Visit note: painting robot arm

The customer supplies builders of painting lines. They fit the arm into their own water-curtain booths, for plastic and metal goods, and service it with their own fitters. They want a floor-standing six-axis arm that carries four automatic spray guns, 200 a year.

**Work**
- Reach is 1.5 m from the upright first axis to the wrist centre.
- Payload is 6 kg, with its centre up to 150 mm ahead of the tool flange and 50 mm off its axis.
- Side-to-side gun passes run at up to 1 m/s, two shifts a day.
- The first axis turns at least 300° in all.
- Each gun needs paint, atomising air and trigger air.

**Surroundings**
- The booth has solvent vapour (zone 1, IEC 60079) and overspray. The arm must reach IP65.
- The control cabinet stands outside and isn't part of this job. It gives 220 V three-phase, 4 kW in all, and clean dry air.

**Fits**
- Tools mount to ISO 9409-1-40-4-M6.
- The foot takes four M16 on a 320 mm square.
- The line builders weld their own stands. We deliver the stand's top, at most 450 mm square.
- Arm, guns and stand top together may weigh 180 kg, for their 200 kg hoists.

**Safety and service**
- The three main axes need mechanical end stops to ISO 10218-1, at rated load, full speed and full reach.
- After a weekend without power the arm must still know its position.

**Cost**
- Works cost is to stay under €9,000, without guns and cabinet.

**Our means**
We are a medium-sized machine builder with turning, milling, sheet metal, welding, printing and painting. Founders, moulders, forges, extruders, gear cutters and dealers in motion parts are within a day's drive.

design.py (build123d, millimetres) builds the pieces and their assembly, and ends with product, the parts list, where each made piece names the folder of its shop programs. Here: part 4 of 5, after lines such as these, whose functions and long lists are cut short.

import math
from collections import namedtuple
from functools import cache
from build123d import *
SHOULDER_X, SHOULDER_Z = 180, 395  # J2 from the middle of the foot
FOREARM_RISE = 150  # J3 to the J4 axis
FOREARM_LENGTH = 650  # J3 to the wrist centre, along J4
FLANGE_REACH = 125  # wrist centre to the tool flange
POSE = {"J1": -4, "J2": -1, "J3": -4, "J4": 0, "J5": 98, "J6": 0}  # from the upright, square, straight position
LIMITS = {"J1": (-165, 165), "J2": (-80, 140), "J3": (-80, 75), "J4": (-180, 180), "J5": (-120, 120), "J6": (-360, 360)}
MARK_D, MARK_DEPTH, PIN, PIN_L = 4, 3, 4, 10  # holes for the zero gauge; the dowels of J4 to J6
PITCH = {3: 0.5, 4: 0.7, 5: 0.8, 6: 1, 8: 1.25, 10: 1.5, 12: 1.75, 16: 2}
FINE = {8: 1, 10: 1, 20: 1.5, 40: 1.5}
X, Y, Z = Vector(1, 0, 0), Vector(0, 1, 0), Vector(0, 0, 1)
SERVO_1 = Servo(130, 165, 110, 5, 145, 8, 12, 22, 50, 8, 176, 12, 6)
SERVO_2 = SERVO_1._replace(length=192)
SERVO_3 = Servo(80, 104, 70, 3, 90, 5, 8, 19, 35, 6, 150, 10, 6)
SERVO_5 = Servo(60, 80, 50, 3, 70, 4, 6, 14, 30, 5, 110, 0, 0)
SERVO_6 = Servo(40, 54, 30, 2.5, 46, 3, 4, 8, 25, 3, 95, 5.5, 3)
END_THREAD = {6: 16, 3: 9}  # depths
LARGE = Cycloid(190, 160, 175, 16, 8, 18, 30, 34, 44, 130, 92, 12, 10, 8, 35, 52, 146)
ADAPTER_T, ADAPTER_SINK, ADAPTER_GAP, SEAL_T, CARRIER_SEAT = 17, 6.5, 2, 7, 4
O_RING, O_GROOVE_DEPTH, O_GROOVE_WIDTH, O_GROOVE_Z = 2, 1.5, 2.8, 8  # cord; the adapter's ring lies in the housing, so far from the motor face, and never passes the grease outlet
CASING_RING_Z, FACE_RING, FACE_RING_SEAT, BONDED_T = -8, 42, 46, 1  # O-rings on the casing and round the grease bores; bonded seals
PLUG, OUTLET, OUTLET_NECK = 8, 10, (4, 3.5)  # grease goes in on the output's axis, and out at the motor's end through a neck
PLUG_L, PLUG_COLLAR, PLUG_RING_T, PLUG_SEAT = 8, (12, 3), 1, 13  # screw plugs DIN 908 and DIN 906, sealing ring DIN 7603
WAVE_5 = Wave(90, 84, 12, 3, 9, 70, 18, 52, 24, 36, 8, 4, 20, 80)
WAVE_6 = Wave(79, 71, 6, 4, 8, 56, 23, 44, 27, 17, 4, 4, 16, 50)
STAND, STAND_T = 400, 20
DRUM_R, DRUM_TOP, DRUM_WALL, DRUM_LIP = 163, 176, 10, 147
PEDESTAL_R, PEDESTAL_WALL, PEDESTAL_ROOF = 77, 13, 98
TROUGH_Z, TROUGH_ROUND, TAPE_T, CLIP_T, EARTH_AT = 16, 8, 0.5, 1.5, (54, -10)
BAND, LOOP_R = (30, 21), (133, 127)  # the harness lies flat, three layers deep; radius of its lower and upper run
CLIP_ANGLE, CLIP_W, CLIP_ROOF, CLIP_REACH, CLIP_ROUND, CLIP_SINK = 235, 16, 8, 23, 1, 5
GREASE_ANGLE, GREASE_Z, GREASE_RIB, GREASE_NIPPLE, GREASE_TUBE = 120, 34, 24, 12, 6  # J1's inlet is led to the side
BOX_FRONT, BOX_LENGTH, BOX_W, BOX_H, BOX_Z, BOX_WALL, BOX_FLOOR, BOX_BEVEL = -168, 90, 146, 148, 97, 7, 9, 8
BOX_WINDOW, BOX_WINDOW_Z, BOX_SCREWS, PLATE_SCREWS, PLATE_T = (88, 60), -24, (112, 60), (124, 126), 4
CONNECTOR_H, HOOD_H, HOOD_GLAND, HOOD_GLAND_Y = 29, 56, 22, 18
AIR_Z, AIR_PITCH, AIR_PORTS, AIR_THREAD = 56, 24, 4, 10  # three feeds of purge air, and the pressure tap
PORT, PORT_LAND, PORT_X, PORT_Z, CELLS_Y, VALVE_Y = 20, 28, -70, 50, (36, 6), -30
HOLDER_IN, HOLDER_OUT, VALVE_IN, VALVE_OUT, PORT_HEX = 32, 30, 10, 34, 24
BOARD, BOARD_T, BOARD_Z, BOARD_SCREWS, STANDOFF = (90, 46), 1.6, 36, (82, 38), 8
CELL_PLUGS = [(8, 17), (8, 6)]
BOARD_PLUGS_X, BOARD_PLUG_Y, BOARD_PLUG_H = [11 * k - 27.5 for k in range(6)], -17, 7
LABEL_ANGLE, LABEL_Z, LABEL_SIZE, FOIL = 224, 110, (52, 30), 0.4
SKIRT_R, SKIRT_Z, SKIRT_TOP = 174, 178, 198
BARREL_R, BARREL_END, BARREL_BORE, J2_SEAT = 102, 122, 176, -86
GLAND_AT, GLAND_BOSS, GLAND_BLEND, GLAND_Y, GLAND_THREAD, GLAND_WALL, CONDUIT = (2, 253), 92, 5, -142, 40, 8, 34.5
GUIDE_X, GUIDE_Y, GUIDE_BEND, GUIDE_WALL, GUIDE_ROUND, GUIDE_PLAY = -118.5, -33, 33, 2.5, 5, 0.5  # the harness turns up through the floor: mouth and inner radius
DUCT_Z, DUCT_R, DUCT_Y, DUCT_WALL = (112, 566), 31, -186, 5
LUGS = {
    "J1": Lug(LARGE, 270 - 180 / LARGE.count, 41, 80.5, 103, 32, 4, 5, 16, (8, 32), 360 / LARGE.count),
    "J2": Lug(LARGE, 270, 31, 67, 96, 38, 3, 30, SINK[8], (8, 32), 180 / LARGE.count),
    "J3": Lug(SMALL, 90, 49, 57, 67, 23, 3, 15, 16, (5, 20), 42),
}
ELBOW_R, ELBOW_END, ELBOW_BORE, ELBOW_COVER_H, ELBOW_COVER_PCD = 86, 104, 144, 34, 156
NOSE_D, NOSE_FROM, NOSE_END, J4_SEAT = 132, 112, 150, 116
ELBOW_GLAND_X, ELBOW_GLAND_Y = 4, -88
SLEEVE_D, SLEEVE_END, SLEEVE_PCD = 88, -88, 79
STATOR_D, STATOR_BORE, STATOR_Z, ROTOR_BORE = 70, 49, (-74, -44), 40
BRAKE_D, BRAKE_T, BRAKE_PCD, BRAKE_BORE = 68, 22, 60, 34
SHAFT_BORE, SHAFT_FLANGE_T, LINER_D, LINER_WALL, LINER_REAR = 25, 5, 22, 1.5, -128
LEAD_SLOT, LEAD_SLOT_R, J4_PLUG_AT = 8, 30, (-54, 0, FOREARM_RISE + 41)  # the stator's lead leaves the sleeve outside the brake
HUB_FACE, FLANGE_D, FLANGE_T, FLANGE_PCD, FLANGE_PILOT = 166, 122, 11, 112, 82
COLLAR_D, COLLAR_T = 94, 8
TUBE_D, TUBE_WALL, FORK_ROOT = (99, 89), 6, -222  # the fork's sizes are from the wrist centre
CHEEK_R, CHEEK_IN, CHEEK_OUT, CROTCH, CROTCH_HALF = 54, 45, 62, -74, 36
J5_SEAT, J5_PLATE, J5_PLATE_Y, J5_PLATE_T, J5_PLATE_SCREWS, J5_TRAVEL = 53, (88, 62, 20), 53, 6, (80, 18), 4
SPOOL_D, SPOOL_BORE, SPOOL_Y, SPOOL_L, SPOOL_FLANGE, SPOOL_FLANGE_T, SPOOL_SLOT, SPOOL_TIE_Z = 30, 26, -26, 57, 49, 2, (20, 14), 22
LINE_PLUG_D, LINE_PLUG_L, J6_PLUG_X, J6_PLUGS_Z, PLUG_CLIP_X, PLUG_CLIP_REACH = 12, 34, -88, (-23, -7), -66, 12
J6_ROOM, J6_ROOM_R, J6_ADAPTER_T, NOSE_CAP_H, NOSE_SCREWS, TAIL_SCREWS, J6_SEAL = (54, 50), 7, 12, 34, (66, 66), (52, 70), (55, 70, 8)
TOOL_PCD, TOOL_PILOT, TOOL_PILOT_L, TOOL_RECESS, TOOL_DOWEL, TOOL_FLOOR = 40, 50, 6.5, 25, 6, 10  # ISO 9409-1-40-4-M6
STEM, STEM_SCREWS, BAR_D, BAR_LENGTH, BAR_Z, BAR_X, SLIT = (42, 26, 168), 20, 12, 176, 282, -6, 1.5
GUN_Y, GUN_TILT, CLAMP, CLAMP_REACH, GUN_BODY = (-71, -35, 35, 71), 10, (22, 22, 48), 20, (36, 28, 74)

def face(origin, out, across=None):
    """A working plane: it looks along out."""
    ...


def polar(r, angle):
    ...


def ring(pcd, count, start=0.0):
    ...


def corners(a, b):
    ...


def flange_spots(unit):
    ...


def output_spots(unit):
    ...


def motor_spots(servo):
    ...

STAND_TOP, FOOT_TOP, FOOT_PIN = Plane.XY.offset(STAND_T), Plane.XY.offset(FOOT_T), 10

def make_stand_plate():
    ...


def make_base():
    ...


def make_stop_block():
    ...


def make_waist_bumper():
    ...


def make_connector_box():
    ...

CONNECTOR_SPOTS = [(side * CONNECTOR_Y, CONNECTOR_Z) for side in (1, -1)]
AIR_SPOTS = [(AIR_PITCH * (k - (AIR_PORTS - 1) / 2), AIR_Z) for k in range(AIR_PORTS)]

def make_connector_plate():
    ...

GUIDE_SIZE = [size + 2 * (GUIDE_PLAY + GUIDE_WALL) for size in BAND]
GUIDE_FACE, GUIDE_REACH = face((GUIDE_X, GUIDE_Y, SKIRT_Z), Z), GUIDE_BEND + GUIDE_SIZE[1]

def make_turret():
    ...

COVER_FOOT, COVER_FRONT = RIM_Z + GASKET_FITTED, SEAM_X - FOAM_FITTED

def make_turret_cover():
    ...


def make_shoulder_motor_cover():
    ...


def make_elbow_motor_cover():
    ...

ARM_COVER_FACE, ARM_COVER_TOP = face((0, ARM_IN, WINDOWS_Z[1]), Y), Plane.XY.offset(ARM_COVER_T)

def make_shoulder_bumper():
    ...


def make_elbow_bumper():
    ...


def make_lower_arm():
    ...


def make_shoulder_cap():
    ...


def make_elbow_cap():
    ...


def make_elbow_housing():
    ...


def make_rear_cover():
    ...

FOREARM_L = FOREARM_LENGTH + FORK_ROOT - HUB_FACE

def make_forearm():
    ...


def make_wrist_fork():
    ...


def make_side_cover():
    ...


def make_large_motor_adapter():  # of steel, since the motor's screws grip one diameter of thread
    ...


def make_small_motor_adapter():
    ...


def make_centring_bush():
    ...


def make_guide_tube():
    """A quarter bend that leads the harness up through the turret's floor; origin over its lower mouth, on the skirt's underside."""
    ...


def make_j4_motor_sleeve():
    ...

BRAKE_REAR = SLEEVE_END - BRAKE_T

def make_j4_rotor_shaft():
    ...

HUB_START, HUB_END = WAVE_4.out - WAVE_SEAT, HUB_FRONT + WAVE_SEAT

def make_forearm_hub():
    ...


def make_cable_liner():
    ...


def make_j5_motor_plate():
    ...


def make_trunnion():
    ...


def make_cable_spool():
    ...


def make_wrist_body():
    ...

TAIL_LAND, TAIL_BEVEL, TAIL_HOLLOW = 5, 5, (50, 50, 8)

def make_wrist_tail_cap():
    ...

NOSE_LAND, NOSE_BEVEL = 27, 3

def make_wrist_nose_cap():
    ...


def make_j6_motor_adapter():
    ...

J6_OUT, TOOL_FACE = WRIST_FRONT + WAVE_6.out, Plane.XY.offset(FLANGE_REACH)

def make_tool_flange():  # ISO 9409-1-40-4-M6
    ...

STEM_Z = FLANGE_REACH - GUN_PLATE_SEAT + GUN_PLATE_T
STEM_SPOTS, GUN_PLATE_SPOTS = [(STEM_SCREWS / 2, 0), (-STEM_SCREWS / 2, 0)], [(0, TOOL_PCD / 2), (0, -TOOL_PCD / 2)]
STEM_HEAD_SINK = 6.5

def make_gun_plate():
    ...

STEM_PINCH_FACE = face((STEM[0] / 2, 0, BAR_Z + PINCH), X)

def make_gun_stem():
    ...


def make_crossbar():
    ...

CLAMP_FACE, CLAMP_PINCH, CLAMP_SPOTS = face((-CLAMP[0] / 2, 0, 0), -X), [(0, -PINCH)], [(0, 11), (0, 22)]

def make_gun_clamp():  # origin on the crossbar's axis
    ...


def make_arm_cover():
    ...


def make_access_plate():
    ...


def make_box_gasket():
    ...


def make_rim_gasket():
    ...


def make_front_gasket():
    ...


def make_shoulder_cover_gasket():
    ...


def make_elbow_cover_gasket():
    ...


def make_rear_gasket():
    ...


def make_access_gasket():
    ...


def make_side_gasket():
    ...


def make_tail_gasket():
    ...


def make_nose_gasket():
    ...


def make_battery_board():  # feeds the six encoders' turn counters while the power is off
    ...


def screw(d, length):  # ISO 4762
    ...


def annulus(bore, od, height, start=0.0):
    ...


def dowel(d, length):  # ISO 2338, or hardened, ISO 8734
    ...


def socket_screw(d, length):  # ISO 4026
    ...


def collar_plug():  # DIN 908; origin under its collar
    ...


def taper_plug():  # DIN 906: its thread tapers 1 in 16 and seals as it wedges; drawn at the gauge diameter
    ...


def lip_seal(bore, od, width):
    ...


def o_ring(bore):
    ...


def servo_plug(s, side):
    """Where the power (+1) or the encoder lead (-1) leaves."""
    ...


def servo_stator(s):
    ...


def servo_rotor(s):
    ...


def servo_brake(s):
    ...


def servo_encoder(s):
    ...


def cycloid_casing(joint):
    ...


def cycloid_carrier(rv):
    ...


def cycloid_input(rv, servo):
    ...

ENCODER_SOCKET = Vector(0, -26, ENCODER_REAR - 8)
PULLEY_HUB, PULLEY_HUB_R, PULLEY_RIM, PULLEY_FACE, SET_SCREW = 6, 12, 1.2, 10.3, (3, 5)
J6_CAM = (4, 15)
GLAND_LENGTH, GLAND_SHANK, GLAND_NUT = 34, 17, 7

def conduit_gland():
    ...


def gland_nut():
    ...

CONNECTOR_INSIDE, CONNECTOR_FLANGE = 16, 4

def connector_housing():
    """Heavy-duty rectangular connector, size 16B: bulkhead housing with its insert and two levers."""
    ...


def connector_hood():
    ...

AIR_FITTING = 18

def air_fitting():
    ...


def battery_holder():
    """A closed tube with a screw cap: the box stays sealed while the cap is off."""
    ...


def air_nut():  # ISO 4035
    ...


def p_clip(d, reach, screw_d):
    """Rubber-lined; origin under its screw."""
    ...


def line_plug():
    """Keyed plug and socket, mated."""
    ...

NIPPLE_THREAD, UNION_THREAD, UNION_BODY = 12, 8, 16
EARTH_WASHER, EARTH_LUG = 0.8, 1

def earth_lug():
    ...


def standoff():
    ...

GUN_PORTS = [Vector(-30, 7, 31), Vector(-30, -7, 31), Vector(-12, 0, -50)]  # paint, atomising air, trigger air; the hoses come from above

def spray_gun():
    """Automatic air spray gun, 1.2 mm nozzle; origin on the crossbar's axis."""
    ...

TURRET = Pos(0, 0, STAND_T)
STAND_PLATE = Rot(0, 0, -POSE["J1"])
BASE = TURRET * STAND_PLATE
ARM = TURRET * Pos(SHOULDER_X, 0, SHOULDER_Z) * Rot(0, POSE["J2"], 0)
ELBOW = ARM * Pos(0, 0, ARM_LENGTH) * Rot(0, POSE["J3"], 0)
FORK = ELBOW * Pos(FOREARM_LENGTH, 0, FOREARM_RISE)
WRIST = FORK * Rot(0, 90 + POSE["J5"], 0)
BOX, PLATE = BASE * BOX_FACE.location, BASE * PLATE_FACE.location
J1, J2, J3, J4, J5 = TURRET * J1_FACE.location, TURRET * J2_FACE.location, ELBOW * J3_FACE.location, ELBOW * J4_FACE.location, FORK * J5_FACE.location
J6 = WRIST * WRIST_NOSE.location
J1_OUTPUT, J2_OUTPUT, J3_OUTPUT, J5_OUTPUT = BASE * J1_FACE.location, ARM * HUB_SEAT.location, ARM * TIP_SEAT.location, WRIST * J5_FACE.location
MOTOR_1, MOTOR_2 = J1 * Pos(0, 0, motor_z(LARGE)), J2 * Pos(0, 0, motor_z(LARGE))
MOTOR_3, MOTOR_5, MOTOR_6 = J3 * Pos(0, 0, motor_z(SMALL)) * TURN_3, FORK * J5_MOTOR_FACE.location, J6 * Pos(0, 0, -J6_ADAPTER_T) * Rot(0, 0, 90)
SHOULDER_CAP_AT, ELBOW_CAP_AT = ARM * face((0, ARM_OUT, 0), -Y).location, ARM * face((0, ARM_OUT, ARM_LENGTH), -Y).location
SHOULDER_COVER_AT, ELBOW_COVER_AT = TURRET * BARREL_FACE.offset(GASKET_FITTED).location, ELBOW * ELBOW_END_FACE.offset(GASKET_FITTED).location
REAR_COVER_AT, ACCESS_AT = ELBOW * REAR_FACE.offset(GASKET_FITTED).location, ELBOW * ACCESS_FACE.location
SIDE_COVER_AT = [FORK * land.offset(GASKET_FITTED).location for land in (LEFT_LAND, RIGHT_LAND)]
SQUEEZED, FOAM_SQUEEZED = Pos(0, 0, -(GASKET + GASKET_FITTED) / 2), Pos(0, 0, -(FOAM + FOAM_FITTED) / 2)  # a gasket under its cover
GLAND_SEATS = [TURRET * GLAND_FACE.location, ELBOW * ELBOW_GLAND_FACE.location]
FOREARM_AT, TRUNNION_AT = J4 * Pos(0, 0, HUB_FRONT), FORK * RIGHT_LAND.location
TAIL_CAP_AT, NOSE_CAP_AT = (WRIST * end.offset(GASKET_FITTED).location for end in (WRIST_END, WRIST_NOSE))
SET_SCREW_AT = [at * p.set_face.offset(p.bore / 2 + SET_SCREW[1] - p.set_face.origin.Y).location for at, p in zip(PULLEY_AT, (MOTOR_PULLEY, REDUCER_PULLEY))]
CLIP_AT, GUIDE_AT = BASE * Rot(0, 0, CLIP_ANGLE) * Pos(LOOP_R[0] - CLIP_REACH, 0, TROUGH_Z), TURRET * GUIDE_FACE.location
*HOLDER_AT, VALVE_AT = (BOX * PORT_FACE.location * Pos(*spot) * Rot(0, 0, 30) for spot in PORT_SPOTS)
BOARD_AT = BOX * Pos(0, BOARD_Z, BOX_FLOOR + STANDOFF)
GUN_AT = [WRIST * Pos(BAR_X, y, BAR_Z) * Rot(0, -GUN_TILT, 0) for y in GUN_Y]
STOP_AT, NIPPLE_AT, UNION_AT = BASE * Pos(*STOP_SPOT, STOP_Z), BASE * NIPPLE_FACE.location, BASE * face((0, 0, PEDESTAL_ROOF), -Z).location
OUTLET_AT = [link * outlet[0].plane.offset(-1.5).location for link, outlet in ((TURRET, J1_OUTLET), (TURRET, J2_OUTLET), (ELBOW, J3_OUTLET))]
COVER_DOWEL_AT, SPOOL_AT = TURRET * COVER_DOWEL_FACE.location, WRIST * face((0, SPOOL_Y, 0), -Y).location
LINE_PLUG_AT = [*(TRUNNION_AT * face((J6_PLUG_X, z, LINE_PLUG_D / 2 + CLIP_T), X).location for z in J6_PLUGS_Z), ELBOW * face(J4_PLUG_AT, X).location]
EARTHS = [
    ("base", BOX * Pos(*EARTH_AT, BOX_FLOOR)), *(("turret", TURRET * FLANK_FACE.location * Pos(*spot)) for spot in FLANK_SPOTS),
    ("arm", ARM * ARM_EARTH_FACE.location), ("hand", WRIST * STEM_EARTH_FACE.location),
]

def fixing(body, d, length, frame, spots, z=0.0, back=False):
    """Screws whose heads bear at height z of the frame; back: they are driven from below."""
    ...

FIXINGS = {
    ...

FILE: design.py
    "J5 output": fixing("wrist", 4, 10, J5_OUTPUT, output_spots(WAVE_5), J5_SEAT - J6_ROOM[1] / 2),
    "J6 motor": fixing("wrist", 3, 10, MOTOR_6, motor_spots(SERVO_6), -SERVO_6.flange, back=True),
    "J6 housing": fixing("wrist", 4, 30, J6, flange_spots(WAVE_6), WAVE_6.flange),
    "J6 gear": fixing("J6 rotor", SERVO_6.end, 10, J6, [(0, 0)], J6_CAM[1] + BONDED_T),
    "nose cap": fixing("wrist", 4, 35, NOSE_CAP_AT, corners(*NOSE_SCREWS), NOSE_LAND),
    "tail cap": fixing("wrist", 4, 12, TAIL_CAP_AT, corners(*TAIL_SCREWS), TAIL_LAND),
    "J6 output": fixing("hand", 4, 16, WRIST, output_spots(WAVE_6), J6_OUT + TOOL_FLOOR),
    "gun plate": fixing("hand", 6, 20, WRIST, GUN_PLATE_SPOTS, STEM_Z),
    "stem": fixing("hand", 6, 16, WRIST, STEM_SPOTS, FLANGE_REACH + STEM_HEAD_SINK, back=True),
    "stem pinch": fixing("hand", 6, 35, WRIST * STEM_PINCH_FACE.location, [(0, 0)], -7),
    **{f"gun {k}": fixing("hand", 5, 30, at * CLAMP_FACE.location, CLAMP_SPOTS) for k, at in enumerate(GUN_AT, 1)},
    **{f"pinch {k}": fixing("hand", 5, 20, at * CLAMP_FACE.location, CLAMP_PINCH) for k, at in enumerate(GUN_AT, 1)},
}


def screws(d, length):
    return [place * screw(d, length) for f in FIXINGS.values() if (f.d, f.length) == (d, length) for place in f.places]


def under_heads(role):
    return [place * Pos(0, 0, -BONDED_T) for place in FIXINGS[role].places]


def screw_names(role):
    mine, before = FIXINGS[role], list(FIXINGS)[: list(FIXINGS).index(role)]
    first = sum(len(FIXINGS[r].places) for r in before if FIXINGS[r][1:3] == mine[1:3])
    return [f"Screw M{mine.d}x{mine.length}-{first + k + 1}" for k in range(len(mine.places))]


def point(frame, x=0.0, y=0.0, z=0.0):
    return [round(v, 3) for v in (frame * Pos(x, y, z)).position]


def way(frame, x=0.0, y=0.0, z=1.0):
    return [round(v, 6) for v in ((frame * Pos(x, y, z)).position - frame.position).normalized()]


# ================================================================ lists for the product
CAST, BAR, SHEET, SEAL_SHEET = "aluminium A356", "aluminium 6061-T6", "aluminium 5052-H32", "rubber FKM"
ORANGE, GREY, BLACK, RUBBER, STEEL = "#e2501e paint", "#70777a paint", "#1c1e24 plastic", "black rubber", "bright steel"
MOTOR_NAMES = {
    "J1": "AC servo motor 130 mm, 220 V 1.5 kW, 4.8 N m, 3000 rpm, with thermal protector, 24 V 8 N m brake and 17 bit absolute encoder",
    "J2": "AC servo motor 130 mm, 220 V 2 kW, 6.4 N m, 3000 rpm, with thermal protector, 24 V 8 N m brake and 17 bit absolute encoder",
    "J3": "AC servo motor 80 mm, 220 V 750 W, 2.4 N m, 3000 rpm, with thermal protector, 24 V 3.2 N m brake and 17 bit absolute encoder",
    "J4": "frameless servo motor 70 x 18, bore 40, 220 V 400 W, 1.25 N m, 3000 rpm, with thermal protector",
    "J5": "AC servo motor 60 mm, 220 V 200 W, 0.64 N m, 3000 rpm, with thermal protector, 24 V 1.3 N m brake and 17 bit absolute encoder",
    "J6": "AC servo motor 40 mm, 220 V 100 W, 0.32 N m, 3000 rpm, with thermal protector, 24 V 0.32 N m brake and 17 bit absolute encoder",
}
REDUCER_NAMES = {
    "J1": "two-stage cycloidal reducer, standard series E size 40, 190 across, 121 to 1, 412 N m, with main bearings, output seal and input gear",
    "J2": "two-stage cycloidal reducer, compact series N size 80, 190 across, 121 to 1, 784 N m, with main bearings, output seal and input gear",
    "J3": "two-stage cycloidal reducer, size 25, 121 to 1, 245 N m, with main bearings, output seal and input gear",
    "J4": "strain wave reducer, hollow unit 25, 80 to 1, 63 N m, bore 29, with crossed roller bearing",
    "J5": "strain wave reducer, sealed input-shaft unit 20, 80 to 1, 34 N m, with crossed roller bearing",
    "J6": "strain wave reducer, unit 17, 50 to 1, 16 N m, with crossed roller bearing",
}
TAPER_PLUG_NAME, TAPE_NAME = "taper screw plug DIN906 M10x1, steel, hexagon socket 5", "self-adhesive slide tape 0.5 thick, antistatic UHMW polyethylene"


def made(folder, material, finish):
    return {"folder": folder, "material": material, "finish": finish}


def bought(name, finish, grams, tapping=None, **more):
    return {"bought": name, "finish": finish, "grams": grams, **({"threads": tapping} if tapping else {}), **more}


def threads(plane, spots, d, depth, male=False, fine=False, **more):
    return [{"male": male, "d": d, "pitch": (FINE if fine else PITCH)[d], "from": point(plane.location, *spot), "to": point(plane.location, *spot, -depth), **more} for spot in spots]


def output_threads(w):
    return threads(Plane.XY.offset(w.out), output_spots(w), w.out_screw, 8)


def end_thread(s):
    return threads(Plane.XY.offset(s.reach), [(0, 0)], s.end, END_THREAD[s.end])


def taper_thread():
    return threads(Plane.XY, [(0, 0)], OUTLET, PLUG_L, male=True, fine=True, taper="1:16")


def port_thread():
    return threads(Plane.XY, [(0, 0)], PORT, BOX_WALL, male=True, fine=True)


def set_thread(p):
    return threads(p.set_face, [(0, 0)], SET_SCREW[0], p.set_face.origin.Y - p.bore / 2)


def hinge(name, on, moves, frame, axis):
    limits = {"range": [limit - POSE[name] for limit in LIMITS[name]]} if name in LIMITS else {}
    return {"name": name, "type": "hinge", "on": on, "moves": moves, "at": point(frame), "axis": way(frame, *axis), **limits}


def copies(name, count):
    return [f"{name}-{k + 1}" for k in range(count)]


def put(names, frame=None, direction=Z, travel=0):
    """A step of the assembly: the copies come along a direction of the frame."""
    names = [names] if isinstance(names, str) else names
    return {"put": names, **({"from": way(frame, *direction), "travel": travel} if frame else {})}


def drive_in(role):
    f = FIXINGS[role]
    return put(screw_names(role), f.places[0], Z, f.length + 2)


def put_along(name, frame, *moves):
    """The same, by several straight moves, listed from its place outward."""
    return {"put": [name], "path": [[round(v * move.length, 3) for v in way(frame, *move)] for move in moves]}


def singly(step):
    return [{**step, "put": [name]} for name in step["put"]]


def group(name, *steps):
    return {"group": name, "steps": list(steps)}


def motor_parts(joint):
    return [f"{joint} motor {part}-1" for part in ("stator", "rotor", "brake", "encoder")]


def cycloid_steps(joint, size, k, lug, pin, frame):
    """Adapter and reducer go in from the output's side, the motor from behind. The carrier gets its dowel first, on the bench, with its back on the anvil."""
    n = int(joint[1])
    return [
        put(f"{size} adapter O-ring-{k}", frame, Z, 50),
        group(f"{joint} adapter", put(f"{size} motor adapter-{k}"), put(f"{size} input seal-{k}", frame, -Z, 20)),
        put(f"@{joint} adapter", frame, Z, 70),
        put(copies("Adapter screw seal", 4 * n)[-4:], frame, Z, 20),
        drive_in(f"{joint} adapter"),
        # The input gear is listed with the reducer that it is sold with; a fitter screws it to the motor
        group(f"{joint} reducer", put([f"{joint} reducer {part}-1" for part in ("casing", "carrier", "input gear")]), put(pin, frame, Z, 20), put(f"{size} O-ring-{k}", frame, -Z, 30)),
        put(f"@{joint} reducer", frame, Z, 70),
        drive_in(f"{joint} casing"),
        put(f"{lug} lug-1", frame, Z, 40),
        drive_in(f"{joint} lug"),
        # The flange is bought without dowel holes: the lug's two holes now guide drill and reamer into it, and the pair stays together
        put(copies(f"{size} lug dowel", 2 * k)[-2:], frame, Z, 60),
        put(motor_parts(joint), frame, -Z, 300),
        drive_in(f"{joint} motor"),
        put(f"Gear screw seal-{n}", frame, Z, 30),
        drive_in(f"{joint} gear"),
    ]


def cover_steps(gasket, cover, role, frame, travel=40):
    return [put(gasket, frame, Z, travel), put(cover, frame, Z, travel), drive_in(role)]


def gland_steps(k, frame, inward, out):
    """The nut comes through the housing's opening."""
    return [put(f"Conduit gland-{k}", frame, -Y, 30), put_along(f"Gland nut-{k}", frame, Y * inward, out)]


def earth_steps(k, travel=20):
    at = EARTHS[k - 1][1]
    return [put(f"Earth lock washer-{k}", at, Z, travel), put(f"Earth lug-{k}", at, Z, travel), drive_in(f"earth {k}")]


J6_PLUGS = "Line plug-1", "Encoder plug-1"  # they lie side by side, so their poles and keys differ and neither mates with the other


def plug_steps(k):
    return [group(f"plug {k}", put(f"Plug clip-{k}"), put(J6_PLUGS[k - 1], FORK, -X, 35)), put(f"@plug {k}", FORK, -Y, 20)]


def assembly_order():
    turret = group(
        "turret", put("Turret-1"), put("Guide tube-1", TURRET, -Z, 55), drive_in("guide"), *gland_steps(1, TURRET, 60, Z * 260),
        *cycloid_steps("J1", "Large", 1, "Waist", "Dowel 8-1", J1), *cycloid_steps("J2", "Large", 2, "Shoulder", "Dowel 8-2", J2),
        put("Waist outlet plug-1", OUTLET_AT[0], Z, 15), put("Outlet plug-1", OUTLET_AT[1], Z, 15), *earth_steps(2), *earth_steps(3),
    )
    waist = group(
        "waist", put("Base-1"), put("Stop block-1", BASE, Z, 150), put("Waist bumper-1", BASE, Z, 90),
        {"put": ["Trough tape-1"], "in_place": "wound"}, put("Shelf tape-1", BASE, Z, 40), group("clamp", put("Harness clamp-1"), put("Clamp pad-1", BASE, -Z, 25)),
        # The harness is laid in the open trough now, dry under its clamp. Its lower ends lie in the window; the upper ones go through the guide as the turret is lowered
        put_along("@clamp", CLIP_AT, Z * 30, X * -8, Z * 150), drive_in("clip"),
        put("Waist seal-1", BASE, Z, 15), put("Centring bush-1", BASE, Z, 70), put("Face O-ring-1", BASE, Z, 20),
        turret, put("@turret", BASE, Z, 100), drive_in("J1 carrier"), put("Grease union-1", UNION_AT, Z, 110), put("Grease nipple-1", NIPPLE_AT, Z, 20),
    )
    panel = group(  # the hoods are listed with their housings, but belong to the cabinet's cables and are latched on last
        "panel", put("Connector plate-1"), put(copies("Connector housing", 2) + copies("Connector hood", 2), PLATE, Z, 30), drive_in("connectors"),
        put(copies("Air fitting", AIR_PORTS), PLATE, Z, 15), put(copies("Air fitting nut", AIR_PORTS), PLATE, -Z, 20),
    )
    arm = group(
        "arm", put("Lower arm-1"), put(copies("Shoulder bumper", 2), ARM, Y, 60), put(copies("Elbow bumper", 2), ARM, Y, 40), put("Centring bush-2", ARM, Y, 55),
        put(["Face O-ring-2", "Face O-ring-3"], ARM, Y, 50), put(["Face O-ring-4", "Face O-ring-5"], ARM, -Y, 10), put("Arm cover-1", ARM, Y, 20), drive_in("arm cover"), *earth_steps(4),
    )
    cartridge = group(
        "J4 drive", put([f"J4 reducer {part}-1" for part in ("housing", "output", "input")]), put("J4 rotor shaft-1", J4, -Z, 20), drive_in("J4 shaft"),
        put("J4 motor rotor-1", J4, -Z, 90), group("J4 stator", put("J4 motor sleeve-1"), put("J4 motor stator-1", J4, Z, 55)), put("@J4 stator", J4, -Z, 110), drive_in("J4 sleeve"),
        put(["J4 bearing outer ring-1", "J4 bearing inner ring-1"], J4, -Z, 55), put("J4 wave washer-1", J4, -Z, 45), put("Brake key-1", J4, X, 10),
        put(["J4 brake-1", "J4 brake hub-1"], J4, -Z, 50), drive_in("J4 brake"), put(["J4 encoder-1", "J4 encoder ring-1"], J4, -Z, 25), drive_in("J4 encoder"),
    )
    elbow = group(
        "elbow", put("Elbow housing-1"), *gland_steps(2, ELBOW, 62, X * -150), *cycloid_steps("J3", "Small", 1, "Elbow", "Dowel 6-1", J3), put("Outlet plug-2", OUTLET_AT[2], Z, 15),
        cartridge, put("@J4 drive", J4, Z, 170), drive_in("J4 housing"), put("J4 seal-1", J4, Z, 20), put("Line plug-2", J4, -Z, 80),
        group("hub", put("Forearm hub-1"), put("Dowel 4-2", J4, -Z, 12), put("Dowel 4-3", J4, Z, 12), put("Cable liner-1", J4, -Z, 40)), put("@hub", J4, Z, 190), drive_in("J4 output"),
    )
    fork = group(
        "fork", put("Wrist fork-1"), put("Dowel 4-4", J4, -Z, 12), put("Forearm-1", J4, -Z, 20), drive_in("forearm tip"),
        group("wrist", put("Wrist body-1"), put("Dowel 4-5", FORK, Y, 25), put(["J5 bearing outer ring-1", "J5 bearing inner ring-1"], FORK, -Y, 25), put("J5 seal-1", FORK, -Y, 15)), put("@wrist", FORK, X, 130),
        put([f"J5 reducer {part}-1" for part in ("housing", "output", "input")], FORK, Y, 45),
        drive_in("J5 housing"), drive_in("J5 output"), put("Cable spool-1", FORK, -Y, 45), put("Trunnion-1", FORK, -Y, 60), drive_in("trunnion"),
        put("Reducer pulley-1", FORK, Y, 25), put("Set screw-2", SET_SCREW_AT[1], Z, 12),
        group("J5 motor", put("J5 motor plate-1"), put(motor_parts("J5"), FORK, -Y, 40), drive_in("J5 motor"), put("Motor pulley-1", FORK, Y, 25), put("Set screw-1", SET_SCREW_AT[0], Z, 10)),
        put("@J5 motor", FORK, Y, 140), {"put": ["Timing belt-1"], "in_place": "wound"}, drive_in("J5 plate"),
        # The J6 motor's leads go ahead of it, along the groove and out through the spool, and are drawn on as it slides in
        group("J6 motor", put("J6 motor adapter-1"), put("J6 input seal-1", WRIST, Z, 15), put(motor_parts("J6"), WRIST, -Z, 35), drive_in("J6 motor")), put("@J6 motor", WRIST, Z, 120),
        put([f"J6 reducer {part}-1" for part in ("housing", "output", "wave generator")], WRIST, Z, 35), drive_in("J6 housing"), put("J6 screw seal-1", WRIST, Z, 20), drive_in("J6 gear"),
        group("flange", put("Tool flange-1"), put("Dowel 4-1", WRIST, -Z, 12), put("Tool dowel-1", WRIST, Z, 15)), put("@flange", WRIST, Z, 15), drive_in("J6 output"),
        put("Nose gasket-1", WRIST, Z, 75), group("nose", put("Wrist nose cap-1"), put("J6 seal-1", WRIST, Z, 15)), put("@nose", WRIST, Z, 75), drive_in("nose cap"),
        *cover_steps("Tail gasket-1", "Wrist tail cap-1", "tail cap", TAIL_CAP_AT, 20), *plug_steps(1), *plug_steps(2), drive_in("plug clips"),
        *cover_steps("Side gasket-1", "Side cover-1", "left cover", SIDE_COVER_AT[0]), *cover_steps("Side gasket-2", "Side cover-2", "right cover", SIDE_COVER_AT[1]),
    )
    guns = []
    for k in (2, 3, 1, 4):
        guns += [
            group(f"gun {k}", put(f"Gun clamp-{k}"), put(f"Spray gun-{k}", GUN_AT[k - 1], X, 90), drive_in(f"gun {k}")),
            put(f"@gun {k}", WRIST, Y * GUN_Y[k - 1], 80), drive_in(f"pinch {k}"),
        ]
    return [
        put("Stand plate-1"), put(copies("Foot dowel", 2), BASE, Z, 25), waist, put("@waist", BASE, Z, 60), *singly(put(copies("Foot washer", 4), BASE, Z, 20)), *singly(drive_in("foot")),
        put("Connector box-1", BOX, Z, 50), drive_in("box"), *earth_steps(1, 90),
        put(copies("Standoff", 4), BOX, Z, 100), put("Battery board-1", BOX, Z, 90), drive_in("board"), put([*copies("Battery holder", 2), "Relief valve-1"], VALVE_AT, Z, 40),
        put("Box gasket-1", BOX, Z, 20), panel, put("@panel", BOX, Z, 40), drive_in("plate"), put("Rating plate-1", BASE, (*polar(1, LABEL_ANGLE), 0), 20),
        put("Rim gasket-1", TURRET, Z, 200), put("Front gasket-1", TURRET, Z, 200), put(["Dowel 6-2", "Dowel 6-3"], COVER_DOWEL_AT, Z, 15),
        put_along("Turret cover-1", TURRET, Vector(way(COVER_DOWEL_AT)) * 12, Z * 200), drive_in("turret cover"), put("Hose post-1", TURRET, Z, 25),
        *cover_steps("Shoulder cover gasket-1", "Shoulder motor cover-1", "shoulder cover", SHOULDER_COVER_AT),
        arm, put("@arm", J2, Z, 70), put("Shoulder cap-1", J2, Z, 20), drive_in("J2 carrier"), put("Plug sealing ring-1", J2, Z, 10), put("Grease plug-1", J2, Z, 15),
        elbow, put("@elbow", J3, -Z, 70), put("Elbow cap-1", J3, Z, 20), drive_in("J3 carrier"), put("Plug sealing ring-2", J3, Z, 10), put("Grease plug-2", J3, Z, 15),
        fork, put("@fork", J4, Z, 20), *singly(drive_in("forearm root")),
        *cover_steps("Elbow cover gasket-1", "Elbow motor cover-1", "elbow cover", ELBOW_COVER_AT),
        *cover_steps("Access gasket-1", "Access plate-1", "access", ACCESS_AT), *cover_steps("Rear gasket-1", "Rear cover-1", "rear cover", REAR_COVER_AT),
        group("holder", put("Gun stem-1"), put("Gun plate-1", WRIST, -Z, 15), drive_in("stem")), put("@holder", WRIST, Z, 20), drive_in("gun plate"),
        put("Crossbar-1", WRIST, Y, 115), drive_in("stem pinch"), *earth_steps(5), *guns,
    ]


# ================================================================ cables and hoses
# Supplies, all from the controller's cabinet through the two connectors in the base:
#   power connector, 72 poles of 10 A, 48 in use (J1 and J2 on two poles a phase): six servo drives on 220 V three-phase, and 24 V 4 A for the brakes
#     J1 8 A (24 A peak) and J2 11 A (32 A peak): 4 x 1.5 + 4 x 0.5 mm2; J3 4.2 A, J4 2.5 A, J5 1.6 A, J6 1 A: 4 x 0.5 + 4 x 0.25 mm2
#     each power cable carries its motor's earth, a pair for the brake, and a pair from the thermal protector to the drive's temperature input
#     the stop button in the cabinet, or an open protector, cuts the drives, and the brakes fall in
#   signal connector, 72 poles: 5 V 1 A and one serial pair for each of the six encoders, to its drive; a pair from the outlet's flow switch to the purge relay
#   battery board, fed by two 3.6 V lithium cells through a fuse and a diode each: one lead for each encoder, joined to its cable at the signal connector
#   earth: the power connector's lead has its own screw in the base; each motor's earth core bonds the link that the motor is screwed to;
#     two leads of 2.5 mm2 run with the hoses from the turret to the links without a motor, the lower arm and the gun holder
#   purge air, 1 bar from the cabinet: three tubes of 2.5 bore end in the three blind ends, with 21 L/min in the wrist, 25 under the elbow motor's cover and 33 under
#     the shoulder motor's; the air flows back through forearm, conduit and housings to the outlet valve, which keeps them at 10 to 20 mbar; the fourth union is the pressure tap
#   purge relay, with intrinsically safe inputs: its 3 minutes, over five changes of air, run only while 65 L/min leave by the outlet, the cabinet's flow switch of each feed
#     sees 80% of its air, and the tap shows over 5 mbar; only then are drives, brakes and encoders powered, and any of the five switches cuts them off again
#   paint, and atomising and trigger air at up to 6 bar, run outside to each gun
Station = namedtuple("Station", "body at way")
BUNDLE_R, TIE_D = 16.5, 3
OUTER_HOSES, THIN_HOSES, HOSE_TWIST = ring(25, 9, 20), [(0, 0), *ring(12, 3, 20)[:2]], 14  # places in the bundle; degrees a station
ON_BASE, ON_TURRET, ON_ARM, ON_ELBOW = ("base", BASE), ("turret", TURRET), ("arm", ARM), ("elbow", ELBOW)
ON_FORK, ON_HAND = ("forearm", FORK), ("hand", WRIST)


def on(link, *points):
    """Stations on a link, (x, y, z) or (x, y, z, direction)."""
    body, frame = link
    return [Station(body, Vector(point(frame, *p[:3])), Vector(way(frame, *p[3])) if len(p) > 3 else None) for p in points]


def aimed(*runs):
    """Joins runs of stations; one without a direction heads smoothly between its neighbours."""
    s = [station for run in runs for station in run]
    toward = lambda a, b: (b.at - a.at) / (b.at - a.at).length ** 2
    return [st if st.way else st._replace(way=(toward(s[k - 1], st) + toward(st, s[k + 1])).normalized()) for k, st in enumerate(s)]


def strand(run, offset, across, twist=0):
    """One member of a bundle, at an offset from its middle line; across fixes the offset's x at the first station."""
    stations = []
    for k, st in enumerate(run):
        across = (across - st.way * across.dot(st.way)).normalized()
        u, v, _ = Vector(offset).rotate(Axis.Z, twist * k)
        stations.append(st._replace(at=st.at + across * u + st.way.cross(across) * v))
    return stations


def cable(d, finish, *runs):
    return {"d": d, "finish": finish, "through": [[st.body, [round(v, 2) for v in st.at], [round(v, 4) for v in st.way]] for st in aimed(*runs)]}


def socket(body, frame, servo, side, lead=6):
    plug = servo_plug(servo, side)
    return on((body, frame), (plug.X - lead, plug.Y, plug.Z, X), (*plug, X))


# The black conduit carries the cables of J3 to J6 from the turret, through the arm's tunnel, to the elbow
CONDUIT_Y = DUCT_Y - 5
CONDUIT_RUN = aimed(
    on(("turret", GLAND_SEATS[0]), (0, 0, 9, Z), (0, 0, GLAND_LENGTH, Z)),
    on(ON_TURRET, (32, -256, 240), (118, -296, 238)),
    on(ON_ARM, (32, -286, -98), (46, -236, 5), (1, CONDUIT_Y, DUCT_Z[0] + 10, (-0.12, 0.08, 1)), (0, CONDUIT_Y, 230, Z), (0, CONDUIT_Y, DUCT_Z[1] - 15, Z), (-4, -226, 690)),
    on(ON_ELBOW, (2, -196, 122)),
    on(("elbow", GLAND_SEATS[1]), (0, 0, GLAND_LENGTH - 14, -Z), (0, 0, 9, -Z)),
)
BESIDE_CONDUIT = CONDUIT / 2 + BUNDLE_R + 1


def beside(k, toward):
    """The hose bundle where it is tied to the conduit."""
    st = CONDUIT_RUN[k]
    return [st._replace(at=st.at + (Vector(toward) - st.way * st.way.dot(Vector(toward))).normalized() * BESIDE_CONDUIT)]


FOREARM_TIES = [(-400, 58), (-300, 72)]  # along J4 from the wrist centre, and degrees from the top toward -y


def tube_radius(x):
    return (TUBE_D[1] + (TUBE_D[0] - TUBE_D[1]) * (FORK_ROOT - COLLAR_T - 7 - x) / (FOREARM_L - COLLAR_T - FLANGE_T - 14)) / 2


def on_forearm(x, angle):
    z, y = polar(tube_radius(x) + BUNDLE_R + 2, -angle)
    return x, y, z, X

HOSE_RUN = aimed(
    on(ON_BASE, (-720, -120, BUNDLE_R - STAND_T + 1, X), (-520, -72, 0), (-420, -62, 62), (-362, -78, 160), (-340, -70, 250)),
    on(ON_TURRET, (-306, -84, 325), (-240, -104, 350), (-180, -132, 315), (-92, -190, 254), (-35, -262, 214)),
    beside(3, (0, -0.5, -1)), beside(4, (0.7, -0.6, -0.4)), beside(5, (0.7, -0.7, 0.2)),
    on(ON_ARM, (14, -240, 170), (22, -238, 300), (14, -238, 430), (-6, -240, 565)),
    beside(9, (-0.25, -1, 0.1)),
    on(ON_ELBOW, (-8, -205, 176), (4, -112, 218), (70, -46, 238), (170, -42, 222)),
    on(ON_FORK, *(on_forearm(*tie) for tie in FOREARM_TIES), (-170, -103, 16), (-20, -108, 2), (140, -100, -22), (290, -84, -42), (372, -30, -54), (330, 22, -70), (220, 12, -92)),
    on(ON_HAND, (-118, 0, 116, (0.6, 0, 0.8))),
)
HOSE_TIES, CONDUIT_TIES, FOREARM_TIED = [4, 5, 7, 8, 14, 16, 19, 26], [(10, 3), (11, 4), (12, 5), (17, 9)], 22  # stations of the hoses, and of the conduit
HOSE_BAND = 8  # three ties side by side
# Two dark hoses are longer, and leave the bundle, one between two ties and one past the last tie: the hose, the station from which it strays, and its own way
STRAYS = {
    4: (9, on(ON_TURRET, (-4, -278, 137, (1, -0.45, -0.1)))),
    10: (27, on(ON_FORK, (310, -112, -34), (478, -118, -52, (0, 0.9, -0.4)), (340, -26, -80))),
}


def cable_tie(k, centre=None, radius=BUNDLE_R, along=0):
    """Drawn tight round the hoses at their station k, and round another round thing; its tail stands off."""
    st = HOSE_RUN[k]
    across = centre - st.at if centre else st.way.cross(Z)
    frame = Plane(st.at, across - st.way * across.dot(st.way), st.way).offset(along).location
    a, b, distance = BUNDLE_R + TIE_D / 2, radius + TIE_D / 2, across.length if centre else 0
    angle = math.degrees(math.acos((a - b) / distance)) if centre else 90
    at = lambda x, r, turn: (x + polar(r, turn)[0], polar(r, turn)[1], 0, (*polar(1, turn + 90), 0))
    far = [at(distance, b, angle * share / 2) for share in range(-2, 3)]
    loop = [at(0, a, -angle), *far, at(0, a, angle)] if centre else far
    return cable(TIE_D, "white plastic", on((st.body, frame), at(0, a, 180), *loop, at(0, a, 180), (-a - 9, -15, 0, (-1, -1, 0))))


def cable_ties():
    return [
        *(cable_tie(k) for k in HOSE_TIES),
        *(cable_tie(HOSE_BAND, along=side * TIE_D) for side in (1, -1)),
        *(cable_tie(k, CONDUIT_RUN[beside_it].at, CONDUIT / 2) for k, beside_it in CONDUIT_TIES),
        *(cable_tie(FOREARM_TIED + k, Vector(point(FORK, x)), tube_radius(x)) for k, (x, _) in enumerate(FOREARM_TIES)),
    ]


def hoses():
    places = [place for gun in zip(OUTER_HOSES[:8:2], OUTER_HOSES[1::2], [*THIN_HOSES, OUTER_HOSES[8]]) for place in gun]
    pale, dark = "#d6d2c6 plastic", "#1e222b plastic"
    lines = [(8, pale), (8, dark), (6, pale), (8, pale), (8, dark), (6, dark)] * 2
    ports = [(at, port) for at in GUN_AT for port in GUN_PORTS]
    runs = [strand(HOSE_RUN, place, Y, HOSE_TWIST) for place in places]
    for k, (first, stray) in STRAYS.items():
        runs[k][first : first + len(stray)] = stray
    return [cable(*line, run, on(("hand", at), (port.X - 12, port.Y, min(port.Z - 34, -30), (0.2, 0, 1)), (*port, Z))) for line, run, (at, port) in zip(lines, runs, ports)]


def supply_lines():
    """From the floor behind the robot: the cabinet's two cables in ribbed conduit, and the purge air."""
    floor, top = -STAND_T, PLATE_T + CONNECTOR_H + HOOD_H + HOOD_GLAND
    lines = [cable(26, "#3c4248 plastic", on(("base", PLATE), (x, y + HOOD_GLAND_Y, top, Z)), on(ON_BASE, (-458, -x, 56), (-590, 10 - x, floor + 14, -X), (-720, 20 - x, floor + 14, -X))) for x, y in CONNECTOR_SPOTS]
    for k, (x, y) in enumerate(AIR_SPOTS):
        run = on(ON_BASE, (-720, -96 + 9 * k, floor + 5, X), (-540, -84 + 9 * k + 40, floor + 12), (-430, -48 + 4 * k, 104 - 9 * k), (-350, -x * 0.6 - 20, 160))
        lines.append(cable(8, "#d6d2c6 plastic", run, on(("base", PLATE), (x, y, PLATE_T + AIR_FITTING + 4, -Z), (x, y, PLATE_T + AIR_FITTING, -Z))))
    return lines


POWER, SIGNAL, PURGE = "#d9731a rubber", "#5b4f86 rubber", "#3a78c2 plastic"
# From its clamp to the turret's guide the harness of chain cables lies loose and greased between the guard ring and the drum's wall. Its bend fills the trough's
# height, and rolls half as far as J1 turns. The two 9 mm cables lie outermost, at 8.3 diameters; the 6 mm ones bend at 10 and 11
LOOP_Z, LOOP_TURN = (TROUGH_Z + TAPE_T + BAND[1] / 2, SKIRT_Z - GUIDE_SIZE[1] / 2), 330
THICK_LANES, TUBE_LANES, THIN_LANES = [(-10.5, 6), (10.5, 6)], [(4 * k, 6) for k in (-1, 0, 1)], [(6 * k, v) for k in range(-2, 3) for v in (-1.5, -7.5)]


def lap(r, angle, z, slope=0):
    """A place in the trough; the slope turns its direction from forward, through upward, to backward."""
    ahead, up = polar(1, slope)
    return *polar(r, angle), z, (*polar(ahead, angle + 90), up)


def loop_bend(slope):
    r, (down, ahead) = LOOP_R[0] + (LOOP_R[1] - LOOP_R[0]) * slope / 180, polar((LOOP_Z[1] - LOOP_Z[0]) / 2, slope)
    return lap(r, LOOP_TURN + math.degrees(ahead / r), sum(LOOP_Z) / 2 - down, slope)


def guide_bend(slope):
    down, ahead = polar(GUIDE_BEND + GUIDE_SIZE[1] / 2, slope)
    return 0, ahead, GUIDE_BEND - down, (0, *polar(1, slope))


WINDOW_RUN = on(ON_BASE, (-176, -2, 60, (1, -0.25, -0.1)), (-122, -48, 44, (0.48, -0.88, -0.28)))
LOOP_RUN = aimed(
    on(ON_BASE, *(lap(LOOP_R[0], angle, LOOP_Z[0]) for angle in (CLIP_ANGLE - 4, CLIP_ANGLE + 4, 270, 300)), *(loop_bend(slope) for slope in range(0, 181, 30))),
    on(ON_TURRET, *(lap(LOOP_R[1], angle, LOOP_Z[1], 180) for angle in (285, 240))),
)
GUIDE_RUN = on(("turret", GUIDE_AT), *(guide_bend(slope) for slope in (0, 45, 90)))
SPOOL_TIE_V, SPOOL_LANES, COIL_R = -7, ((-5.5, 10), (0, 15.3), (5, 20)), (30, 37)  # each lead's place across the spool, and its height over the cheek


def through_waist(lane):
    """One member of the flat harness, whose width points away from J1 all round the loop."""
    return strand(WINDOW_RUN, lane, -Y) + [strand([st], lane, Vector(st.at.X, st.at.Y))[0] for st in LOOP_RUN] + strand(GUIDE_RUN, lane, -X)


def wrist_coil(lane):
    """From the cheek's end, one loose turn round the spool and down its bore; J5's range winds the turn in from 36 to 20 radius."""
    u, height = SPOOL_LANES[lane]
    slot, count = -POSE["J5"], 6
    angles = [slot - 372 + 310 * k / count for k in range(count + 1)]
    turn = [(*polar(COIL_R[1] + (COIL_R[0] - COIL_R[1]) * k / count, angle), height, (*polar(1, angle + 90), 0)) for k, angle in enumerate(angles)]
    top = CHEEK_OUT + SPOOL_Y + height
    inside = on(("wrist", SPOOL_AT), (u, SPOOL_D / 2 - 1, top, (-0.5, -1, 0)), (u, SPOOL_TIE_V, top - 19, -Z), (u, SPOOL_TIE_V, SPOOL_TIE_Z - 2, -Z))
    return on(("forearm", TRUNNION_AT), *turn[:4]) + on(("wrist", TRUNNION_AT), *turn[4:]) + inside


def plug_end(body, k, front):
    return on((body, LINE_PLUG_AT[k]), (0, 0, LINE_PLUG_L * front, Z))


def motor_cables():
    """A power and an encoder cable for each motor, and three purge tubes. They are clamped in the base first, are pulled from there toward the wrist, and get their plugs last."""
    trunk = aimed(
        on(ON_TURRET, (-118, -22, 248, (0.25, -1, 0.25)), (-84, -64, 253), (-42, -74, 253), (-7, -94, 253), (GLAND_AT[0], GLAND_Y + 10, GLAND_AT[1], -Y)),
        CONDUIT_RUN, on(ON_ELBOW, (ELBOW_GLAND_X, ELBOW_GLAND_Y + 16, FOREARM_RISE + 6, Y)),
    )
    liner = aimed(
        on(ON_ELBOW, (-24, -43, 162), (-64, -44, 174, (-1, 0.3, -0.2)), (-81, -19, 162, (0.1, 1, -0.6)), (-58, 0, FOREARM_RISE, X), (J4_SEAT + LINER_REAR, 0, FOREARM_RISE, X)),
        on(ON_FORK, (J4_SEAT + HUB_END - FOREARM_LENGTH, 0, 0, X), (FORK_ROOT, 0, 0, X)),
    )
    through = [strand(liner, place, Z) for place in corners(6.4, 6.4)]
    slot = lambda z, y: on(ON_FORK, (-180, -16, 0.7 * z), (-156, -42, z), (-143, y + 5, z))
    ends = {}
    for k, side in enumerate((1, -1)):
        ends["J1", side] = on(ON_TURRET, (-112, 5 + side * 4, 250), (-102, side * 10, 279)) + socket("turret", MOTOR_1, SERVO_1, -side)[1:]
        ends["J2", side] = on(ON_TURRET, (-110, 38 + side * 7, 280), (-80, 52 + side * 7, 366), (0, 54 + side * 6, 400), (56, 48, SHOULDER_Z + side * 11)) + socket("turret", MOTOR_2, SERVO_2, side)
        ends["J3", side] = on(ON_ELBOW, (-6 - side * 4, -42, 138), (-18 - side * 4, -22, 106), (-12 - side * 5, 12, 88)) + socket("elbow", MOTOR_3, SERVO_3, side, 4)
        ends["J5", side] = through[3 * k] + slot(8 - 6 * side, -63) + socket("forearm", MOTOR_5, SERVO_5, side)[1:]
        ends["J6", side] = through[1 + k] + slot(-11 - 4 * side, -68) + plug_end("forearm", k, False)
    ends["J4", 1] = on(ON_ELBOW, (-16, -45, 176), (-54, -44, 192, (-1, 0.1, 0.1)), (-75, -22, 193, Y)) + plug_end("elbow", 2, False)
    ends["J4", -1] = on(ON_ELBOW, (-20, -46, 146), (-48, -40, 132), (-54, -14, 124)) + on(("elbow", J4), (*ENCODER_SOCKET - Z * 16, Z), (*ENCODER_SOCKET, Z))
    lines, thick, thin, round_lanes = [], iter(THICK_LANES), iter(THIN_LANES), iter([(0, 0), *ring(14, 7)])
    for (joint, side), end in sorted(ends.items()):
        (x, y), (row, column), near = CONNECTOR_SPOTS[side < 0], divmod(int(joint[1]) - 1, 2), joint in ("J1", "J2")
        start = on(("base", PLATE), (x + 14 * column - 7, y + 12 * row - 30, -CONNECTOR_INSIDE, -Z))
        d, lanes = (9, thick) if near and side > 0 else (6, thin)
        lines.append(cable(d, POWER if side > 0 else SIGNAL, start, through_waist(next(lanes)), [] if near else strand(trunk, next(round_lanes), Z), end))
    to_wrist = strand(liner, (7, 0), Z) + on(ON_FORK, (-184, -20, -8), (-159, -48, -11), (-140, -73, -13), (-100, -80, -15, X), (-60, -81, -18, (1, 0, -0.2))) + wrist_coil(2)
    to_elbow = on(ON_ELBOW, (10, -47, 130), (18, -28, 98), (38, 12, 56), (52, 42, 8), (47, 76, -34), (22, ELBOW_END + 20, -50, (-0.6, 1, 0)))
    to_shoulder = on(ON_TURRET, (-116, 48, 276), (-80, 68, 350), (0, 70, 380), (78, 62, SHOULDER_Z), (105, 90, SHOULDER_Z), (106, BARREL_END + 26, SHOULDER_Z, Y))
    feeds = strand(trunk, polar(12, 232), Z) + to_wrist, strand(trunk, polar(12, 180), Z) + to_elbow, to_shoulder
    for (x, y), lane, end in zip(AIR_SPOTS, TUBE_LANES, feeds):
        lines.append(cable(4, PURGE, on(("base", PLATE), (x, y, PLATE_T - 10, -Z), (x / 2, 26, -36), (x / 4, -24, -50)), through_waist(lane), end))
    stopper = [(x, y + GUIDE_REACH - GUIDE_SIZE[1] / 2, GUIDE_BEND + TIE_D / 2, (-y / abs(y), x / abs(x), 0)) for x, y in corners(*BAND)]
    return [*lines, cable(TIE_D, "white plastic", on(("turret", GUIDE_AT), *stopper, stopper[0]))]  # a tie rests on the guide and takes the loop's pull off the plugs


def motor_leads():
    """The motors' own leads, from the in-line plugs: J4's to its stator and its brake, J6's round the spool, in which a tie holds them."""
    top, j4 = J4_PLUG_AT[2] - FOREARM_RISE, ("elbow", J4)
    stator = on(j4, (0, top, SLEEVE_END - 14, Z), (0, LEAD_SLOT_R, STATOR_Z[0], (0, -0.6, 0.8)))
    brake = on(j4, (8, top, BRAKE_REAR - 6, (0.3, 0, 1)), (*polar(BRAKE_D / 2, 72), BRAKE_REAR + 10, (0, -0.8, 0.6)))
    tie = [(x, y + SPOOL_TIE_V, SPOOL_TIE_Z, (*across, 0)) for x, y, across in ((0, 4.2, (-1, 0)), (-11, 0.5, (-1, -0.7)), (-13, -3.5, (0.5, -1)), (0, -9.3, (1, 0)), (12.5, -4.2, (0.5, 1)), (9.5, -1, (-1, 0.8)))]
    return [
        cable(5, POWER, plug_end("elbow", 2, True), stator), cable(3, POWER, plug_end("elbow", 2, True), brake),
        *(cable(5, colour, plug_end("forearm", k, True), wrist_coil(k), on(("wrist", MOTOR_6), (*servo_plug(SERVO_6, side) - Vector(5, 0, 12),), (*servo_plug(SERVO_6, side), Z))) for k, (side, colour) in enumerate(((1, POWER), (-1, SIGNAL)))),
        cable(1.5, "white plastic", on(("wrist", SPOOL_AT), *tie, tie[0])),
    ]


def box_leads():
    """From the cells to the board, and from the board and the flow switch to the signal connector, in a loop that lets the plate be drawn off."""
    (x, y), plug_top, red = CONNECTOR_SPOTS[1], BOARD_T + BOARD_PLUG_H, "#b01c1c plastic"
    board, box, pin = ("base", BOARD_AT), ("base", BOX), lambda u, v: on(("base", PLATE), (x + u, y + v, -CONNECTOR_INSIDE, Z))
    return [
        *(cable(2, red, on(("base", at), (0, 0, -HOLDER_IN, -Z)), on(board, (*spot, plug_top, -Z))) for at, spot in zip(HOLDER_AT, CELL_PLUGS)),
        *(cable(2, red, on(board, (u, BOARD_PLUG_Y, plug_top, Z)), on(box, (18 + u / 2, -2, 44), (42 + 2 * k, 20, 52, Y), (14, 38 + 2 * k, 62, -X)), pin(12 - 4.8 * k, 36)) for k, u in enumerate(BOARD_PLUGS_X)),
        cable(3, SIGNAL, on(("base", VALVE_AT), (0, 0, -VALVE_IN, -Z)), on(box, (-44, -20, 42), (-4, -8, 36, X), (14, 2, 49, (0, 0.6, 0.8)), (-6, 12, 60, -X)), pin(-6, 20)),
    ]


def earth_leads():
    x, y = CONNECTOR_SPOTS[0]
    lug = lambda k, way: on(EARTHS[k], (0, 14, EARTH_WASHER + 2.4, Y * way))
    to_arm, to_guns = (strand(HOSE_RUN, polar(6, angle), Y, HOSE_TWIST) for angle in (230, 290))
    return [
        cable(3, "green and yellow plastic", on(("base", PLATE), (x + 10, y + 34, -CONNECTOR_INSIDE, -Z)), on(("base", BOX), (EARTH_AT[0] - 3, EARTH_AT[1] + 32, 40)), lug(0, -1)),
        cable(3, BLACK, lug(1, 1), on(ON_TURRET, (99, -116, 217), (74, -170, 204), (66, -266, 202)), to_arm[10:12], on(ON_ARM, (74, -236, 6), (58, -186, 52)), lug(3, -1)),
        cable(3, BLACK, lug(2, 1), on(ON_TURRET, (101, -114, 230), (76, -166, 209), (62, -270, 207)), to_guns[10:], on(ON_HAND, (-62, 0, 148)), lug(4, -1)),
    ]


def grease_tube():
    inward = lambda r: (*polar(r, GREASE_ANGLE), GREASE_Z, (*polar(1, GREASE_ANGLE), 0))
    return cable(GREASE_TUBE, "white plastic", on(("base", UNION_AT), (0, 0, UNION_BODY, Z)), on(ON_BASE, inward(PEDESTAL_ROOF - UNION_BODY - GREASE_Z), inward(DRUM_R - NIPPLE_THREAD)))


def cables():
    return [cable(CONDUIT, "#23252c rubber", CONDUIT_RUN), *hoses(), *supply_lines(), *motor_cables(), *motor_leads(), *box_leads(), *earth_leads(), grease_tube(), *cable_ties()]


if __name__ == "__main__":
    large_motor_adapter_piece = make_large_motor_adapter()
    side_cover_piece = make_side_cover()
    side_gasket_piece = make_side_gasket()
    gun_clamp_piece = make_gun_clamp()
    large_input_seal_piece = lip_seal(LARGE.sleeve, LARGE.seal, SEAL_T)
    large_o_ring_piece = o_ring(LARGE.pilot - 2 * O_GROOVE_DEPTH)
    large_adapter_o_ring_piece = o_ring(LARGE.pilot + 2 * (O_GROOVE_DEPTH - O_RING))
    face_o_ring_piece = o_ring(FACE_RING)
    adapter_screw_seal_piece = annulus(5.7, 9, BONDED_T)
    gear_screw_seal_piece = annulus(6.7, 11, BONDED_T)
    shoulder_bumper_piece = make_shoulder_bumper()
    elbow_bumper_piece = make_elbow_bumper()
    foot_dowel_piece = dowel(FOOT_PIN, 30)
    dowel_8_piece = dowel(8, 20)
    dowel_6_piece = dowel(6, 20)
    dowel_4_piece = dowel(PIN, PIN_L)
    outlet_plug_piece = taper_plug()
    line_plug_piece = line_plug()
    plug_clip_piece = p_clip(LINE_PLUG_D, PLUG_CLIP_REACH, 4)
    earth_lock_washer_piece = annulus(5.3, 10, EARTH_WASHER)
    earth_lug_piece = earth_lug()
    grease_plug_piece = collar_plug()
    plug_ring_piece = annulus(PLUG + 0.2, PLUG_COLLAR[0], PLUG_RING_T)
    centring_bush_piece = make_centring_bush()
    large_lug_dowel_piece = dowel(*LUGS["J2"].dowel)
    small_lug_dowel_piece = dowel(*LUGS["J3"].dowel)
    battery_holder_piece = battery_holder()
    set_screw_piece = socket_screw(*SET_SCREW)
    spray_gun_piece = spray_gun()
    conduit_gland_piece = conduit_gland()
    gland_nut_piece = gland_nut()
    connector_housing_piece = connector_housing()
    connector_hood_piece = connector_hood()
    air_fitting_piece = air_fitting()
    air_fitting_nut_piece = air_nut()
    standoff_piece = standoff()
    foot_washer_piece = annulus(17, 30, 3)
    assembly = Compound(children=[
        STAND_PLATE * make_stand_plate(),  # Stand plate-1
        BASE * make_base(),  # Base-1
        STOP_AT * make_stop_block(),  # Stop block-1
        STOP_AT * make_waist_bumper(),  # Waist bumper-1
        BOX * make_connector_box(),  # Connector box-1
        PLATE * FOAM_SQUEEZED * make_box_gasket(),  # Box gasket-1
        PLATE * make_connector_plate(),  # Connector plate-1
        BOARD_AT * make_battery_board(),  # Battery board-1
        TURRET * make_turret(),  # Turret-1
        TURRET * make_turret_cover(),  # Turret cover-1
        TURRET * Pos(0, 0, COVER_FOOT) * SQUEEZED * make_rim_gasket(),  # Rim gasket-1
        TURRET * face((COVER_FRONT, 0, 0), -X).location * FOAM_SQUEEZED * make_front_gasket(),  # Front gasket-1
        SHOULDER_COVER_AT * make_shoulder_motor_cover(),  # Shoulder motor cover-1
        SHOULDER_COVER_AT * SQUEEZED * make_shoulder_cover_gasket(),  # Shoulder cover gasket-1
        MOTOR_1 * large_motor_adapter_piece,  # Large motor adapter-1
        MOTOR_2 * large_motor_adapter_piece,  # Large motor adapter-2
        GUIDE_AT * make_guide_tube(),  # Guide tube-1
        ARM * make_lower_arm(),  # Lower arm-1
        ARM * ARM_COVER_FACE.location * make_arm_cover(),  # Arm cover-1
        SHOULDER_CAP_AT * make_shoulder_cap(),  # Shoulder cap-1
        ELBOW_CAP_AT * make_elbow_cap(),  # Elbow cap-1
        ELBOW * make_elbow_housing(),  # Elbow housing-1
        MOTOR_3 * make_small_motor_adapter(),  # Small motor adapter-1
        ELBOW_COVER_AT * make_elbow_motor_cover(),  # Elbow motor cover-1
        ELBOW_COVER_AT * SQUEEZED * make_elbow_cover_gasket(),  # Elbow cover gasket-1
        REAR_COVER_AT * make_rear_cover(),  # Rear cover-1
        REAR_COVER_AT * SQUEEZED * make_rear_gasket(),  # Rear gasket-1
        ACCESS_AT * make_access_plate(),  # Access plate-1
        ACCESS_AT * FOAM_SQUEEZED * make_access_gasket(),  # Access gasket-1
        J4 * make_j4_motor_sleeve(),  # J4 motor sleeve-1
        J4 * make_j4_rotor_shaft(),  # J4 rotor shaft-1
        J4 * make_forearm_hub(),  # Forearm hub-1
        J4 * make_cable_liner(),  # Cable liner-1
        FOREARM_AT * make_forearm(),  # Forearm-1
        FORK * make_wrist_fork(),  # Wrist fork-1
        *[at * side_cover_piece for at in SIDE_COVER_AT],  # Side cover
        *[at * SQUEEZED * side_gasket_piece for at in SIDE_COVER_AT],  # Side gasket
        MOTOR_5 * make_j5_motor_plate(),  # J5 motor plate-1
        TRUNNION_AT * make_trunnion(),  # Trunnion-1
        SPOOL_AT * make_cable_spool(),  # Cable spool-1
        WRIST * make_wrist_body(),  # Wrist body-1
        TAIL_CAP_AT * make_wrist_tail_cap(),  # Wrist tail cap-1
        TAIL_CAP_AT * SQUEEZED * make_tail_gasket(),  # Tail gasket-1
        NOSE_CAP_AT * make_wrist_nose_cap(),  # Wrist nose cap-1
        NOSE_CAP_AT * SQUEEZED * make_nose_gasket(),  # Nose gasket-1
        J6 * Pos(0, 0, -J6_ADAPTER_T) * make_j6_motor_adapter(),  # J6 motor adapter-1
        WRIST * make_tool_flange(),  # Tool flange-1
        WRIST * make_gun_plate(),  # Gun plate-1
        WRIST * make_gun_stem(),  # Gun stem-1
        WRIST * Pos(BAR_X, 0, BAR_Z) * Rot(90, 0, 0) * make_crossbar(),  # Crossbar-1
        *[at * gun_clamp_piece for at in GUN_AT],  # Gun clamp
        J1 * cycloid_casing("J1"),  # J1 reducer casing-1
        J1_OUTPUT * cycloid_carrier(LARGE),  # J1 reducer carrier-1
        J1 * cycloid_input(LARGE, SERVO_1),  # J1 reducer input gear-1
        MOTOR_1 * servo_stator(SERVO_1),  # J1 motor stator-1
        MOTOR_1 * servo_rotor(SERVO_1),  # J1 motor rotor-1
        MOTOR_1 * servo_brake(SERVO_1),  # J1 motor brake-1
        MOTOR_1 * servo_encoder(SERVO_1),  # J1 motor encoder-1
        J2 * cycloid_casing("J2"),  # J2 reducer casing-1
